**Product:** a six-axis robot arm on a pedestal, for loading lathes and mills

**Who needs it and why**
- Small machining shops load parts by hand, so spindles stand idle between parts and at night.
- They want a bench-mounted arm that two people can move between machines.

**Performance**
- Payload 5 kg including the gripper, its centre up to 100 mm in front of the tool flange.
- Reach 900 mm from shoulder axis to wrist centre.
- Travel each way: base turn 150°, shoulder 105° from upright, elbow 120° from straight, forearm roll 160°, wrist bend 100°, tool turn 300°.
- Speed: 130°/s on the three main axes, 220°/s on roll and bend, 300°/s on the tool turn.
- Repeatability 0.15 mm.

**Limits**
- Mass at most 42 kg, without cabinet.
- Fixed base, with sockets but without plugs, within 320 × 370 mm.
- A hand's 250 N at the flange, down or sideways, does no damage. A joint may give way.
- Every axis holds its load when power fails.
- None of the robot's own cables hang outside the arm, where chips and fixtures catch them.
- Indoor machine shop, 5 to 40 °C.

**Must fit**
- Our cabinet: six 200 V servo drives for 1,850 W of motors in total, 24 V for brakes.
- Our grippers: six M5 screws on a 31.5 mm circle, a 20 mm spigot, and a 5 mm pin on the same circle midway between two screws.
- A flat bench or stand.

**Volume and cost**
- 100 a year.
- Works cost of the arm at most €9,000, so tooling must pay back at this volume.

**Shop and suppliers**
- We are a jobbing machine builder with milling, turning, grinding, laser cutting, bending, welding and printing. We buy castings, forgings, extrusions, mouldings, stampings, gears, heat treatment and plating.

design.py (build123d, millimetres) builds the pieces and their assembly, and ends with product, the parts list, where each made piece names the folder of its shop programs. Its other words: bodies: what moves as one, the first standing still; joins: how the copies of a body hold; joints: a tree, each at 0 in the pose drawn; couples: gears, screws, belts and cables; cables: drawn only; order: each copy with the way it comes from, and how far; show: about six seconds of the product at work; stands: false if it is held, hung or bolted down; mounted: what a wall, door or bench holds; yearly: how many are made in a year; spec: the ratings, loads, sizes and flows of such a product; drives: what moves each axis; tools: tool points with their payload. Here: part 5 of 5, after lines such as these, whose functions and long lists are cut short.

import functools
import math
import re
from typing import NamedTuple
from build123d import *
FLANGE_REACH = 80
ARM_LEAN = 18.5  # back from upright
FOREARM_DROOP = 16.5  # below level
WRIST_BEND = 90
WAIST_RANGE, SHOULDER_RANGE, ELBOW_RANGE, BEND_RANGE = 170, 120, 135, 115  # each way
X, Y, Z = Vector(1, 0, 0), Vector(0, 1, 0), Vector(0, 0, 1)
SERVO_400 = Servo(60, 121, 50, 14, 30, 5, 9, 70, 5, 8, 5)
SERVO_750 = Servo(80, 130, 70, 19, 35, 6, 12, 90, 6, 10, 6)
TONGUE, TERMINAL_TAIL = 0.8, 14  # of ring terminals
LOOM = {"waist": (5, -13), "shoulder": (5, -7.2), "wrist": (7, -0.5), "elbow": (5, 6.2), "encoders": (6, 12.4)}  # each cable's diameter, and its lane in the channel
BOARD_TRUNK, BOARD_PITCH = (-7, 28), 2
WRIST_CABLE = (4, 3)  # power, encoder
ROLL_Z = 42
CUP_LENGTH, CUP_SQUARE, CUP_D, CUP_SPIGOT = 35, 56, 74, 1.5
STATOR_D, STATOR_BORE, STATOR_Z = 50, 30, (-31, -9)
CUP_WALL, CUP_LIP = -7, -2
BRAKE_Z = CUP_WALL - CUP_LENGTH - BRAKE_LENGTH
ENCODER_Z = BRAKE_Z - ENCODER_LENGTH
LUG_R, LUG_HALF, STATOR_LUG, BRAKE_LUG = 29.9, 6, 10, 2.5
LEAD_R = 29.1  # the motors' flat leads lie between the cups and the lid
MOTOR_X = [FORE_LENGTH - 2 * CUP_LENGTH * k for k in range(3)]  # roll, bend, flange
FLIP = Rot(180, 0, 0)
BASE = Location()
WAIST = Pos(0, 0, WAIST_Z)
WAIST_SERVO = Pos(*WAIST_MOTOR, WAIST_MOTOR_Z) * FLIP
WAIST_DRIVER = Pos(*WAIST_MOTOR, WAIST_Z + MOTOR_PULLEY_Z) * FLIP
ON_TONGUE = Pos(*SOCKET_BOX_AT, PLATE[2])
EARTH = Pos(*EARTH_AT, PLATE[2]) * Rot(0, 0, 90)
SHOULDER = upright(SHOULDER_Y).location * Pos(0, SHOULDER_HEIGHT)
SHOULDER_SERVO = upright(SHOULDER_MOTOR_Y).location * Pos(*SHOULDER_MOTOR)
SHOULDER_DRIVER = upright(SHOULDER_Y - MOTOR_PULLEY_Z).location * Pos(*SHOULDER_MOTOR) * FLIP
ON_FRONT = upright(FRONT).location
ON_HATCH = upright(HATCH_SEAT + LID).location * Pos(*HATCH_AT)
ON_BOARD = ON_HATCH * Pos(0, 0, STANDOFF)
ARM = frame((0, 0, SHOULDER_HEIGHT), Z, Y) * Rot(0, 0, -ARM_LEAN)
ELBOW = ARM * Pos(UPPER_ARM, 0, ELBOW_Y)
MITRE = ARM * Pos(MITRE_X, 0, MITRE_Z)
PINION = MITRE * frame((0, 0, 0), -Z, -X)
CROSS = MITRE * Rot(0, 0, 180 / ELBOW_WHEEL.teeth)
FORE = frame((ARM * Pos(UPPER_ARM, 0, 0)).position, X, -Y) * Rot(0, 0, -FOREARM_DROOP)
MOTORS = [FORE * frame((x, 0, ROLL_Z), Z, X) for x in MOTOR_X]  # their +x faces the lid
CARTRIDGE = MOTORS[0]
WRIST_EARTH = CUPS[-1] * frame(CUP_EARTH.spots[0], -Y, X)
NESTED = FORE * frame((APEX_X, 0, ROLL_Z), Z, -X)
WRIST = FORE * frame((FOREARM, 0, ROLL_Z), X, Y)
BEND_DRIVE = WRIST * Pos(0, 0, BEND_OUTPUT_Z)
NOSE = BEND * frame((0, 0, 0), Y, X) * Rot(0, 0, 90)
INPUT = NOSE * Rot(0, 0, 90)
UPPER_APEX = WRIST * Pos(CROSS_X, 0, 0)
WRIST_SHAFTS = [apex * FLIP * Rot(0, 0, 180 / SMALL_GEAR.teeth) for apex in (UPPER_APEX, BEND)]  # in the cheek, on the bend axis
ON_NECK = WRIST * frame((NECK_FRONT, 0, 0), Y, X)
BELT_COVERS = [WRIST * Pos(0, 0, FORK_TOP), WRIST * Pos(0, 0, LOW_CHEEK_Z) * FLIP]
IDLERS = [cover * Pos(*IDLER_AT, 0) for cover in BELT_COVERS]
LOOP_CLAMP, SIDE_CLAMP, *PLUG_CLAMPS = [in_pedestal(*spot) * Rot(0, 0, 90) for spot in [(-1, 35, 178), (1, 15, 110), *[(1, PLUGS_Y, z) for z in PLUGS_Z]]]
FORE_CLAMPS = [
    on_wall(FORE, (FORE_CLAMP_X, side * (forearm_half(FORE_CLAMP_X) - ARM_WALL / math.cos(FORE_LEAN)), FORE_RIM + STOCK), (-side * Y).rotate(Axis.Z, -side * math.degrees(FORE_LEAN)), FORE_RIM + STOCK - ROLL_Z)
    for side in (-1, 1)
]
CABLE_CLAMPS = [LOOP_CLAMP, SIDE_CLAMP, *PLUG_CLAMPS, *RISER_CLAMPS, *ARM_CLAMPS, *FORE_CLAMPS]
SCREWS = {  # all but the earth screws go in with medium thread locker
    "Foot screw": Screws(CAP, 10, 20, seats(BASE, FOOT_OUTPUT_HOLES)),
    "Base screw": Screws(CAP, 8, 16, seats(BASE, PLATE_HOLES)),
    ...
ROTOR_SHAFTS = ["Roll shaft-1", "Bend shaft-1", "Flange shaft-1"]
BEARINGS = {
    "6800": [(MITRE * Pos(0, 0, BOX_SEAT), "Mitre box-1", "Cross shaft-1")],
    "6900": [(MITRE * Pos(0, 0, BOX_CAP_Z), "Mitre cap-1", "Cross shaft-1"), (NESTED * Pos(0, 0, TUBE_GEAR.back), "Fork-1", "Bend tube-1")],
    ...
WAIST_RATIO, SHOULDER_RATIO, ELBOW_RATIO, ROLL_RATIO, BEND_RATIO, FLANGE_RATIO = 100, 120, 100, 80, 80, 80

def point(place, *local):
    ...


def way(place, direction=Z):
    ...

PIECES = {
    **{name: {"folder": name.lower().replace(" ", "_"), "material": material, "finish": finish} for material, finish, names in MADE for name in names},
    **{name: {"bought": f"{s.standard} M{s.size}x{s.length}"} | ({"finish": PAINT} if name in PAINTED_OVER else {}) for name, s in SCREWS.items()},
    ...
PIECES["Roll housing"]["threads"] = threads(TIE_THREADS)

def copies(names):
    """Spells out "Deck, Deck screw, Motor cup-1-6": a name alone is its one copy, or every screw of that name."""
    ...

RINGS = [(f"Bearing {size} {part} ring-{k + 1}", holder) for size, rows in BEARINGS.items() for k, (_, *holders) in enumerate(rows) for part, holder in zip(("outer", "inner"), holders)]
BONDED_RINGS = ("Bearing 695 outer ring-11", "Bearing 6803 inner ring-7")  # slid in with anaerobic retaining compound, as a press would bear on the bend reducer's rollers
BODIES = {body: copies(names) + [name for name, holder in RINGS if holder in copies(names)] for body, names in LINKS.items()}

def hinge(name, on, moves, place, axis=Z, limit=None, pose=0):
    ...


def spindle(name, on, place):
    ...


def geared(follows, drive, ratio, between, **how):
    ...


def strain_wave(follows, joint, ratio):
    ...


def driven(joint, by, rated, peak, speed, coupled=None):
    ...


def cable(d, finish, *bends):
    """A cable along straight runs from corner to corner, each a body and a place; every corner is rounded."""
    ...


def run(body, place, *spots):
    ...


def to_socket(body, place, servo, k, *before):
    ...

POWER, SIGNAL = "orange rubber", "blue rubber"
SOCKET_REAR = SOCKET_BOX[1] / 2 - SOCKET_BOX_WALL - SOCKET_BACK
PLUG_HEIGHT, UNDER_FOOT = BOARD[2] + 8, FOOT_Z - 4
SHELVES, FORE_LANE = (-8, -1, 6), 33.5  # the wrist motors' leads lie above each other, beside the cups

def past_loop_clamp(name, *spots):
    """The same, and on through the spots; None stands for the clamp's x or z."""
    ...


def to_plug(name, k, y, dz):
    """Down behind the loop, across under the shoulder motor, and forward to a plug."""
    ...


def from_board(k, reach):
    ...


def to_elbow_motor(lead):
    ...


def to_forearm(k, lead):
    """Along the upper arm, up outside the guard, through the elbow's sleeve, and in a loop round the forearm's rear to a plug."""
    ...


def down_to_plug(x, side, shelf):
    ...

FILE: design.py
def motor_lead(k, lead):
    """A wrist motor's flying lead, which passes the forearm's gate lying on the cups."""
    x, side = MOTOR_X[k] + (STATOR_Z[0] + STATOR_LUG / 2, (ENCODER_Z + BRAKE_Z) / 2)[lead], (-1, 1)[lead]
    over = run("forearm", FORE, (x, side * LUG_HALF, ROLL_Z + LEAD_R), (x, side * (LUG_HALF + 5), ROLL_Z + LEAD_R))
    return cable(2, (POWER, SIGNAL)[lead], *over, *down_to_plug(x - (12, 0)[lead], side, SHELVES[k]))


def jumpers(motor):
    """From the stator's lug: 24 V on to the brake, and the thermal protector's pair past the brake's lug to the encoder's input."""
    lead = LEAD_R - 0.1
    return [
        cable(1.5, "black rubber", *run("forearm", motor, (lead, 0, STATOR_Z[0]), (lead, 0, BRAKE_Z + BRAKE_LUG))),
        cable(1.5, "white rubber", *run("forearm", motor, (lead, -4, STATOR_Z[0]), (lead, -4, BRAKE_Z))),
    ]


# ---------------------------------------------------------------- Order of assembly
def put(names, place=None, direction=Z, travel=0):
    found = [name if name.startswith("@") else copy for name in names.split(", ") for copy in copies(name)]
    return {"put": found} | ({"from": way(place, direction), "travel": travel} if place else {})


def fasten(name, travel=0):
    screws, first = SCREWS[name.split("-")[0]], int((name.split("-") + [1])[1])
    return put(name, screws.seats[first - 1], Z, travel or screws.length + 5)


def bearing(size, k, direction, travel):
    return put(f"Bearing {size} outer ring-{k}, Bearing {size} inner ring-{k}", BEARINGS[size][k - 1][0], direction, travel)


def looped(name):
    """A belt is endless: it is looped over its pulleys before they are drawn apart"""
    return put(name) | {"in_place": "wound"}


def unit(joint):
    return f"{joint} reducer housing, {joint} flexspline, {joint} wave generator"


def group(name, steps, place, direction, travel):
    return [{"group": name, "steps": steps}, put(f"@{name}", place, direction, travel)]


def moved(name, place, *moves):
    return put(name) | {"path": [way(place, Vector(move)) for move in moves]}


def clamp_steps(link, *clamps):
    return [put(f"Cable clamp-{k}") | {"path": [way(CABLE_CLAMPS[k - 1], 10 * Z), way(link, 60 * Z)]} for k in clamps]


def servo_steps(joint, place, reach):
    return [put(f"{joint} motor plate"), put(f"{joint} motor, {joint} motor rotor", place, -Z, 45), fasten(f"{joint} motor screw", reach), put(f"{joint} pulley", place, Z, 35), fasten(f"{joint} set screw", 20)]


def wrist_motor_steps(k):
    motor, first = MOTORS[k - 1], 2 * k - 1
    return [
        put(f"Motor cup-{first}"),
        *([fasten("Cup plug")] if k == 1 else []),
        bearing("6803", first, -Z, 40),
        put(f"Wrist stator-{k}", motor, -Z, 35),
        *group(f"rotor {k}", [put(ROTOR_SHAFTS[k - 1]), put(f"Wrist rotor-{k}", motor, Z, 45)], motor, -Z, 50),
        put(f"Motor cup-{first + 1}", motor, -Z, 35),
        bearing("6803", first + 1, -Z, 40),
        put(f"Wrist brake-{k}, Brake disc-{k}", motor, -Z, 35),
        put(f"Wrist encoder-{k}, Encoder ring-{k}", motor, -Z, 25),
        fasten(f"Brake screw-{3 * k - 2}-{3 * k}", 40),
    ]


def pinned(shaft, gear, k, place):
    return [put(shaft), put(gear, place, -Z, 15), put(f"Cross pin-{k}", place, X, 15)]


def belt_steps(k, *pulleys):
    """The idler goes down inside the slack belt, and is then pushed out against it."""
    cover = BELT_COVERS[k - 1]
    return [
        *[step for j in pulleys for step in (put(f"Wrist pulley-{j}", cover, Z, 15), fasten(f"Pulley set screw-{j}", 12))],
        put(f"Wrist belt-{k}", cover, Z, 12),
        moved(f"Idler wheel-{k}, Idler hub-{k}", cover, (0, 2.2, 0), (0, 0, 15)),
        put(f"Eccentric-{k}", cover, Z, 12),
        fasten(f"Idler screw-{k}"),
        put(f"Belt cover-{k}", cover, Z, 15),
        fasten(f"Belt cover screw-{2 * k - 1}-{2 * k}"),
    ]


BOX_STEPS = [
    put("Socket box"),
    put("Power socket, Signal socket") | {"path": [[0, -28, 0], [0, 0, 60]]},
    put("Power socket nut, Signal socket nut", BASE, Y, 30),
]
PLATE_STEPS = [
    put("Base plate"),
    put("Stop pin", BASE, Z, 25),
    put("Earth terminal", BASE, Z, 10),
    fasten("Earth screw"),
    *group("socket box", BOX_STEPS, BASE, Z, 15),
    put("Socket box lid", BASE, Z, 10),
    fasten("Socket box screw"),
    put("Loom grip", BASE, -Z, 15),
    put("Loom cover", BASE, -Z, 10),
    fasten("Loom cover screw"),
]
BASE_STEPS = [
    put("Deck"),
    put("Hollow dowel-1-2", BASE, Z, 10),
    *group("buffer", [put("Buffer housing"), put("Stop dog", BASE, Z, 40), put("Waist buffer-1-2", BASE, Z, 25)], BASE, -Z, 10),
    fasten("Buffer screw"),
    put(unit("Waist"), BASE, Z, 40),
    fasten("Waist reducer screw"),
    put("Reducer pulley-1", BASE, Z, 25),
    fasten("Waist pulley screw"),
    put("Motor stand", BASE, Z, 60),
    fasten("Stand screw"),
    put("Pedestal", BASE, Z, 110),
    fasten("Deck screw", 65),
    put("Deck seal", BASE, -Z, 60),
    put("Cable sleeve-1", BASE, -Z, 100),
    put("Waist foot", BASE, -Z, 25),
    fasten("Foot screw", 35),
    *group("plate", PLATE_STEPS, BASE, -Z, 80),
    fasten("Base screw", 30),
]
PEDESTAL_STEPS = [
    moved("Cable clamp-1", BASE, (16, 0, 0), (0, -150, 0)),
    moved("Cable clamp-2", BASE, (-10, 0, 0), (0, -130, 0)),
    moved("Cable clamp-3", BASE, (-10, 0, 30), (0, -70, 0)),
    moved("Cable clamp-4", BASE, (-10, 0, 0), (0, -70, 0)),
    moved("Elbow plug", PLUG_CLAMPS[0], (0, 70, 0)),
    moved("Harness plug-1", PLUG_CLAMPS[1], (0, 70, 0)),
    *group("waist drive", servo_steps("Waist", WAIST_SERVO, 135), BASE, -Y, 80),
    looped("Waist belt"),
    put("Washer M6-1-2", BASE, -Y, 30),
    fasten("Waist tension screw"),
    put(unit("Shoulder"), BASE, Y, 60),
    fasten("Shoulder reducer screw"),
    put("Reducer pulley-2", BASE, -Y, 50),
    fasten("Shoulder pulley screw", 45),
    *group("shoulder drive", [*servo_steps("Shoulder", SHOULDER_SERVO, 145), put("End washer", SHOULDER_SERVO, Z, 10), fasten("Shoulder end screw")], BASE, -Y, 195),
    put("Washer M5-1-4", BASE, -Y, 50),
    fasten("Shoulder tension screw", 70),
    looped("Shoulder belt"),
    *[moved(f"Cable clamp-{k}", BASE, (-2, 0, 0), (0, -40, 0)) for k in (5, 6, 7)],
    put("Shoulder stop", BASE, Z, 20),
    fasten("Stop screw", 50),
    put("Stop pad-1-2", BASE, Z, 15),
    put("Cable sleeve-2", BASE, Y, 85),
]
MITRE_STEPS = [
    put("Mitre box"),
    bearing("6800", 1, Z, 65),
    *group("cross shaft", [put("Cross shaft"), put("Key-1", CROSS, X, 8), put("Elbow mitre wheel", MITRE, -Z, 25)], MITRE, Z, 65),
    *group("mitre cap", [put("Mitre cap"), bearing("6900", 1, -Z, 12), put("Mitre O-ring", MITRE, -Z, 8)], MITRE, Z, 30),
    fasten("Mitre cap screw"),
    put("Key-2", CROSS, X, 30),
    put("Cross pulley", MITRE, Z, 20),
    fasten("Cross set screw", 25),
    *group("elbow motor", [put("Elbow motor, Elbow motor rotor"), put("Elbow mitre pinion", MITRE, X, 30), fasten("Pinion screw")], MITRE, -X, 45),
    fasten("Elbow motor screw", 135),
    fasten("Mitre grease plug"),
]
ARM_STEPS = [
    put("Upper arm", ARM, Z, 105),
    fasten("Arm screw", 115),
    *clamp_steps(ARM, 8, 9, 10, 11),
    put(unit("Elbow"), ARM, -Z, 60),
    put("Elbow ring", ARM, -Z, 35),
    fasten("Elbow reducer screw", 80),
    *group("elbow stop", [put("Elbow stop"), put("Elbow buffer", ARM, -Z, 15)], ARM, -Z, 40),
    fasten("Elbow stop screw", 80),
    put("Elbow pulley", ARM, Z, 55),
    fasten("Elbow pulley screw", 55),
    *group("elbow drive", MITRE_STEPS, ARM, Z, 80),
    put("Washer M6-3-4", ARM, -Z, 10),
    fasten("Elbow tension screw"),
    looped("Elbow belt"),
    put("Elbow guard", ARM, Z, 50),
    fasten("Guard screw", 60),
    put("Elbow sleeve", ARM, -Z, 100),
    put("Forearm", FORE, Z, 20),
    fasten("Forearm screw", 95),
    *clamp_steps(FORE, 12, 13),
    *[put(f"Harness plug-{k}") | {"path": [way(clamp, 16 * side * Y), way(FORE, 50 * Z)]} for k, clamp, side in zip((2, 3), FORE_CLAMPS, (1, -1))],
]
CARTRIDGE_STEPS = [
    put("Roll housing"),
    put("Dowel, Diamond pin", CARTRIDGE, -Z, 12),  # the lands stand across the line between the pins
    put(unit("Roll"), CARTRIDGE, Z, 45),
    fasten("Roll reducer screw", 25),
    *[step for k in (1, 2, 3) for step in group(f"wrist motor {k}", wrist_motor_steps(k), CARTRIDGE, -Z, 20)],
    fasten("Tie rod"),
    put("Tie nut-1-4", CARTRIDGE, -Z, 12),
    fasten("Roll set screw", 35),
    fasten("Roll grease plug"),
]
# Each small shaft goes into the bearing at its gear while an anvil backs that inner ring through the far seat; the far bearing follows, pushed on both rings
FORK_STEPS = [
    put("Fork"),
    bearing("695", 2, -Z, 55),
    bearing("695", 10, -Z, 70),
    *group("upper shaft", pinned("Upper shaft", "Bend gear", 5, UPPER_APEX), UPPER_APEX, -Z, 85),
    bearing("695", 3, Z, 18),
    *group("tube", [put("Bend tube"), bearing("6900", 2, -Z, 20), put("Tube gear", NESTED, -Z, 12), fasten("Tube gear set screw", 12)], NESTED, Z, 25),
]
ROD_STEPS = [
    *pinned("Flange rod", "Small gear-1", 1, NESTED),
    *group("rod cap", [put("Rod cap"), bearing("695", 1, -Z, 10)], ON_NECK, Z, 10),
]
CHEEK_STEPS = [
    put("Fork cheek"),
    bearing("695", 4, -Z, 10),
    bearing("6803", 7, Z, 20),
    *group("lower shaft", pinned("Wrist shaft-1", "Small gear-2", 2, WRIST_SHAFTS[0]), WRIST_SHAFTS[0], -Z, 35),
    bearing("695", 5, Z, 18),
]
BEND_STEPS = [
    put("Bend body"),
    bearing("695", 6, -Z, 30),
    *group("axis shaft", pinned("Wrist shaft-2", "Small gear-3", 3, WRIST_SHAFTS[1]), WRIST_SHAFTS[1], -Z, 55),
    bearing("695", 7, Z, 18),
]
NOSE_STEPS = [
    put("Nose plate"),
    bearing("695", 8, -Z, 10),
    *group("input shaft", pinned("Input shaft", "Small gear-4", 4, INPUT), INPUT, -Z, 50),
    bearing("695", 9, Z, 22),
]
FLANGE_STEPS = [
    put("Bearing cap"),
    put("Flange bearing outer ring, Flange bearing inner ring", NOSE, -Z, 25),
    put("Flange seal", NOSE, Z, 8),
    put("Tool flange", NOSE, Z, 20),
    put("Clamp washer", NOSE, -Z, 20),
    put("Flange flexspline", NOSE, -Z, 20),
    fasten("Flexspline screw", 40),
    put("Output housing", NOSE, -Z, 30),
    put("Flange circular spline", NOSE, -Z, 15),
    fasten("Spline screw", 20),
    put("Nose O-ring", NOSE, -Z, 8),
]
WRIST_STEPS = [
    *group("cartridge", [*CARTRIDGE_STEPS, put("Wrist earth terminal", WRIST_EARTH, Z, 10), fasten("Wrist earth screw")], CARTRIDGE, Z, 225),
    fasten("Cartridge screw", 50),
    *group("fork", FORK_STEPS, WRIST, X, 125),
    fasten("Fork screw", 110),
    fasten("Tube set screw", 35),
    *group("bend unit", [put(unit("Bend")), bearing("695", 11, -Z, 10)], WRIST, -Z, 80),
    fasten("Bend reducer screw"),
    *group("rod", ROD_STEPS, WRIST, X, 290),
    fasten("Rod cap screw", 75),
    fasten("Rod set screw", 35),
    *group("bend body", BEND_STEPS, WRIST, -Z, 45),
    fasten("Bend body screw", 45),
    *group("cheek", CHEEK_STEPS, WRIST, -Z, 35),
    fasten("Cheek screw", 20),
    *belt_steps(1, 1, 4),
    *belt_steps(2, 2, 3),
    *group("nose plate", NOSE_STEPS, NOSE, Z, 35),
    fasten("Nose screw", 25),
    put("Flange wave generator", NOSE, Z, 20),
    fasten("Generator set screw", 12),
    *group("flange", FLANGE_STEPS, NOSE, Z, 20),
    fasten("Housing screw", 45),
]
COVER_STEPS = [  # every lid and cover goes on a bead of silicone sealant
    *group("hatch", [put("Hatch"), put("Standoff-1-4", ON_HATCH, -Z, 12), put("Encoder board", ON_HATCH, Z, 10), fasten("Board screw")], ON_HATCH, -Z, 30),
    fasten("Hatch screw"),
    put("Zero plug", BASE, Z, 10),
    put("Front seal", ON_FRONT, Z, 20),
    put("Pedestal cover", ON_FRONT, Z, 15),
    fasten("Cover screw"),
    *group("arm lid", [put("Upper arm lid"), put("Elbow cap", ARM, Z, 10), fasten("Elbow cap screw")], ARM, Z, 15),
    fasten("Arm lid screw"),
    put("Forearm lid", FORE, Z, 15),
    fasten("Forearm lid screw"),
    put("Lid plug", FORE, Z, 10),
]

ELBOW_POSE = 90 + ARM_LEAN + FOREARM_DROOP  # from straight

product = {
    "name": "Six-axis loading robot, 5 kg, 900 mm",
    "yearly": 100,
    "pieces": PIECES,
    "bodies": BODIES,
    "joins": [
        *[[name, holder, "glue" if name in BONDED_RINGS else "press"] for name, holder in RINGS],  # on the small shafts the inner rings are a push fit with retaining compound
        ["Flange bearing outer ring-1", "Bearing cap-1", "press"],
        ["Flange bearing inner ring-1", "Tool flange-1", "press"],
        ["Flange seal-1", "Bearing cap-1", "press"],
        ["Elbow mitre wheel-1", "Cross shaft-1", "press"],
        ["Elbow buffer-1", "Elbow stop-1", "press"],
        *[[f"Wrist stator-{k}", f"Motor cup-{2 * k - 1}", "glue"] for k in (1, 2, 3)],
        *[[f"{part}-{k}", ROTOR_SHAFTS[k - 1], "glue"] for k in (1, 2, 3) for part in ("Wrist rotor", "Encoder ring")],
        *[[name, "Hatch-1", "press"] for name in copies("Standoff-1-4")],  # self-clinching: the sheet flows into their undercut
        # Pins and dowels are m6 in H7, drawn at the nominal size
        *[[name, "Roll housing-1", "press"] for name in copies("Dowel, Diamond pin")],
        *[[name, "Deck-1", "press"] for name in copies("Hollow dowel-1-2")],
        ["Stop pin-1", "Base plate-1", "press"],
        *[[pin, held, "press"] for parts in ("Small gear-1-4, Bend gear", "Flange rod, Wrist shaft-1-2, Input shaft, Upper shaft") for pin, held in zip(copies("Cross pin-1-5"), copies(parts))],
        *[[name, "Shoulder stop-1", "glue"] for name in copies("Stop pad-1-2")],
        ["Loom grip-1", "Base plate-1", "glue"],
        *[[name, link, "glue"] for link, clamps in (("Pedestal-1", "1-7"), ("Upper arm-1", "8-11"), ("Forearm-1", "12-13")) for name in copies(f"Cable clamp-{clamps}")],
        *[[plug, clamp, "clamp"] for plug, clamp in zip(copies("Elbow plug, Harness plug-1-3"), copies("Cable clamp-3-4, Cable clamp-12-13"))],
        ["Lid plug-1", "Forearm lid-1", "snap"],
        ["Deck seal-1", "Pedestal-1", "glue"],
        ["Front seal-1", "Deck-1", "glue"],
        ["Zero plug-1", "Deck-1", "press"],
    ],

    "joints": [
        hinge("waist", "base", "pedestal", WAIST, Z, WAIST_RANGE),
        hinge("shoulder", "pedestal", "upper arm", ARM, Z, SHOULDER_RANGE, -ARM_LEAN),
        hinge("elbow", "upper arm", "forearm", ELBOW, Z, ELBOW_RANGE, ELBOW_POSE),
        hinge("roll", "forearm", "fork", WRIST, X, 180),
        hinge("bend", "fork", "hand", WRIST, Z, BEND_RANGE, -WRIST_BEND),
        hinge("flange", "hand", "tool flange", NOSE, Z, 360),
        spindle("waist input", "pedestal", WAIST),
        spindle("waist rotor", "pedestal", WAIST_DRIVER * FLIP),
        spindle("shoulder input", "pedestal", SHOULDER * FLIP),
        spindle("shoulder rotor", "pedestal", SHOULDER_DRIVER),
        spindle("elbow input", "upper arm", ELBOW),
        spindle("cross shaft", "upper arm", CROSS),
        spindle("elbow rotor", "upper arm", PINION),
        spindle("roll rotor", "forearm", CARTRIDGE),
        spindle("bend input", "fork", BEND_DRIVE),
        spindle("upper idler", "fork", IDLERS[0]),
        spindle("upper shaft", "fork", UPPER_APEX),
        spindle("bend rotor", "fork", NESTED),  # its motor stands in the forearm, so rolling adds to its turns
        spindle("flange input", "hand", NOSE),
        spindle("axis shaft", "hand", WRIST_SHAFTS[1]),
        spindle("lower shaft", "fork", WRIST_SHAFTS[0]),
        spindle("lower idler", "fork", IDLERS[1]),
        spindle("flange rotor", "fork", NESTED),  # as the bend rotor
    ],
    "couples": [
        strain_wave("waist input", "Waist", WAIST_RATIO),
        geared("waist rotor", "waist input", None, "Waist pulley, Reducer pulley-1", belt="Waist belt-1"),
        strain_wave("shoulder input", "Shoulder", -SHOULDER_RATIO),
        geared("shoulder rotor", "shoulder input", None, "Shoulder pulley, Reducer pulley-2", belt="Shoulder belt-1"),
        strain_wave("elbow input", "Elbow", -ELBOW_RATIO),
        geared("cross shaft", "elbow input", None, "Cross pulley, Elbow pulley", belt="Elbow belt-1"),
        geared("elbow rotor", "cross shaft", 1, "Elbow mitre pinion, Elbow mitre wheel"),
        strain_wave("roll rotor", "Roll", -ROLL_RATIO),
        strain_wave("bend input", "Bend", -BEND_RATIO),
        geared("upper shaft", "bend input", None, "Wrist pulley-1, Wrist pulley-4", belt="Wrist belt-1"),
        geared("upper idler", "bend input", None, "Idler wheel-1, Wrist pulley-4", belt="Wrist belt-1"),
        geared("bend rotor", "upper shaft", -1, "Tube gear, Bend gear"),
        strain_wave("flange input", "Flange", -FLANGE_RATIO),
        geared("axis shaft", "flange input", -1, "Small gear-3, Small gear-4"),
        geared("lower shaft", "axis shaft", None, "Wrist pulley-2, Wrist pulley-3", belt="Wrist belt-2"),  # bending adds to its turns
        geared("lower idler", "lower shaft", None, "Idler wheel-2, Wrist pulley-2", belt="Wrist belt-2"),
        geared("flange rotor", "lower shaft", 1, "Small gear-1, Small gear-2"),
    ],
    "drives": [  # the cabinet limits torque to what the reducers bear; top speed takes the motors to 4800 rpm at most
        driven("waist", "Waist motor, Waist motor rotor", 137, 150, 150),
        driven("shoulder", "Shoulder motor, Shoulder motor rotor", 137, 250, 150),
        driven("elbow", "Elbow motor, Elbow motor rotor", 67, 100, 180),
        driven("roll", "Wrist stator-1, Wrist rotor-1", 16, 25, 250),
        driven("bend", "Wrist stator-2, Wrist rotor-2", 16, 25, 250, "roll"),
        driven("flange", "Wrist stator-3, Wrist rotor-3", 7.8, 12, 360, "roll"),  # and with the bend too
    ],
    "tools": [{"on": "Tool flange-1", "at": point(NOSE, 0, 0, FLANGE_REACH), "payload_kg": 5}],
    # Supply, all from the cabinet through the two sockets at the back of the base:
    #   200 V three-phase from six servo drives, through the power socket (500 V, 13 A a pole; the shoulder's phases take two poles each):
    #     waist and elbow 2.8 A (8.4 A peak), shoulder 4.2 A (12.6 A peak), each wrist motor 0.9 A (2.7 A peak).
    #     Each big motor has its own orange cable with earth and brake pair, 0.75 mm2 cores; the elbow's parts at a 13 A plug in the pedestal.
    #     The wrist motors share one cable of 16 cores, 0.25 mm2, up to a 5 A plug in the pedestal; three thin ones lead on to a like plug in the forearm.
    #     The grip under the plate and the clamp on the pedestal's wall take all pull off the contacts. Between them some 370 mm of the loom are free to twist and swing;
    #     at the shoulder and at the elbow 440 and 370 mm are. In the sleeves the cores lie loose in a braid; they are drawn as round cables
    #   24 V, 2 A for six brakes, each from its drive's brake output; in the wrist a black jumper leads on from the stator to the brake.
    #   5 V, 0.9 A for six encoders, with a data pair to each drive, through the signal socket: the trunk goes to the encoder board, and a blue lead from there to each encoder.
    #     Each thermal protector reports through its encoder's input: inside the big motors, and by a white jumper in the wrist.
    #   3.6 V, 0.2 mA from the board's lithium cell, behind a resistor and a diode, keeps the encoders' turn counts for 15 months while the cabinet is off.
    #   Earth goes from the power socket to a screw of its own on the base plate, in each servo's cable to its case, and to a screw of its own on the wrist motors.
    #   Breakers and fuses for all rails are in the cabinet.
    #   The stop button on the cabinet opens two channels of a safety relay, which take torque off all drives and let the brakes close.
    "cables": [
        cable(2, "green rubber", *run("base", EARTH, *[(x, 0, 2 * TONGUE) for x in (-TERMINAL_TAIL, -22)]), *run("base", ON_TONGUE, (-32, -24, 33), (-32, SOCKET_REAR, 33))),
        cable(LOOM["encoders"][0], "grey rubber", *past_loop_clamp("encoders", (None, 47, None)), *run("pedestal", ON_BOARD, (*BOARD_TRUNK, 25), (*BOARD_TRUNK, PLUG_HEIGHT))),
        cable(LOOM["waist"][0], POWER, *past_loop_clamp("waist", (None, 58, None), (-24, 58, 201), (-24, 20, 201)), *to_socket("pedestal", WAIST_SERVO, SERVO_400, 0, (0, -20, 0))),
        cable(LOOM["shoulder"][0], POWER, *past_loop_clamp("shoulder", (None, 57, None), (None, 57, 111)), *to_socket("pedestal", SHOULDER_SERVO, SERVO_750, 0, (0, -18, 0))),
        cable(LOOM["elbow"][0], POWER, *to_plug("elbow", 0, 63, -8)),
        cable(LOOM["wrist"][0], POWER, *to_plug("wrist", 1, 71, 2)),
        cable(LOOM["elbow"][0], POWER, *to_elbow_motor(0)),
        cable(3, SIGNAL, *to_elbow_motor(1)),
        *[cable(WRIST_CABLE[lead], (POWER, SIGNAL)[lead], *to_forearm(k, lead)) for lead in (0, 1) for k in range(3)],
        *[motor_lead(k, lead) for lead in (0, 1) for k in range(3)],
        cable(1.5, "green rubber", *run("forearm", WRIST_EARTH, *[(x, 0, LEAD_R - CUP_SQUARE / 2) for x in (-TERMINAL_TAIL, -20)]), *down_to_plug(MOTOR_X[2] - CUP_LENGTH + CUP_WALL / 2 - 20, -1, 10.5)),
        cable(3, SIGNAL, *from_board(0, 60), *to_socket("pedestal", WAIST_SERVO, SERVO_400, 1, (0, -14, 0))),
        cable(3, SIGNAL, *from_board(5, 28), *to_socket("pedestal", SHOULDER_SERVO, SERVO_750, 1, (0, -12, 0))),
        *[jumper for motor in MOTORS for jumper in jumpers(motor)],
    ],
    "order": BASE_STEPS + PEDESTAL_STEPS + ARM_STEPS + WRIST_STEPS + COVER_STEPS,
    "show": [
        {"move": {"waist": -50, "shoulder": 55, "elbow": -25, "roll": 90, "bend": 40}, "seconds": 1.5},
        {"move": {"shoulder": 68, "elbow": -20, "bend": 50, "flange": 90}, "seconds": 0.7},
        {"move": {"shoulder": 25, "elbow": -15, "bend": 30}, "seconds": 0.8},
        {"move": {"waist": 60, "shoulder": 50, "elbow": -65, "roll": -20, "bend": 130, "flange": -180}, "seconds": 1.6},
        {"move": {"waist": 0, "shoulder": 0, "elbow": 0, "roll": 0, "bend": 0, "flange": 0}, "seconds": 1.4},
    ],
    "stands": False,  # six M8 screws hold the plate to a bench
    "mounted": ["Base plate-1"],
    "spec": {
        "grams": 38000,
        "volts": 200,
        "watts": 1850,
        "mates": [["Tool flange-1", "PCD 31.5"]],
        "loads": [{"on": "Tool flange-1", "newtons": 250, "way": push, "at": point(NOSE, 0, 0, FLANGE_REACH)} for push in ([0, 0, -1], [0, 1, 0])],  # a hand's full force, or the payload at 5 g
    },
}
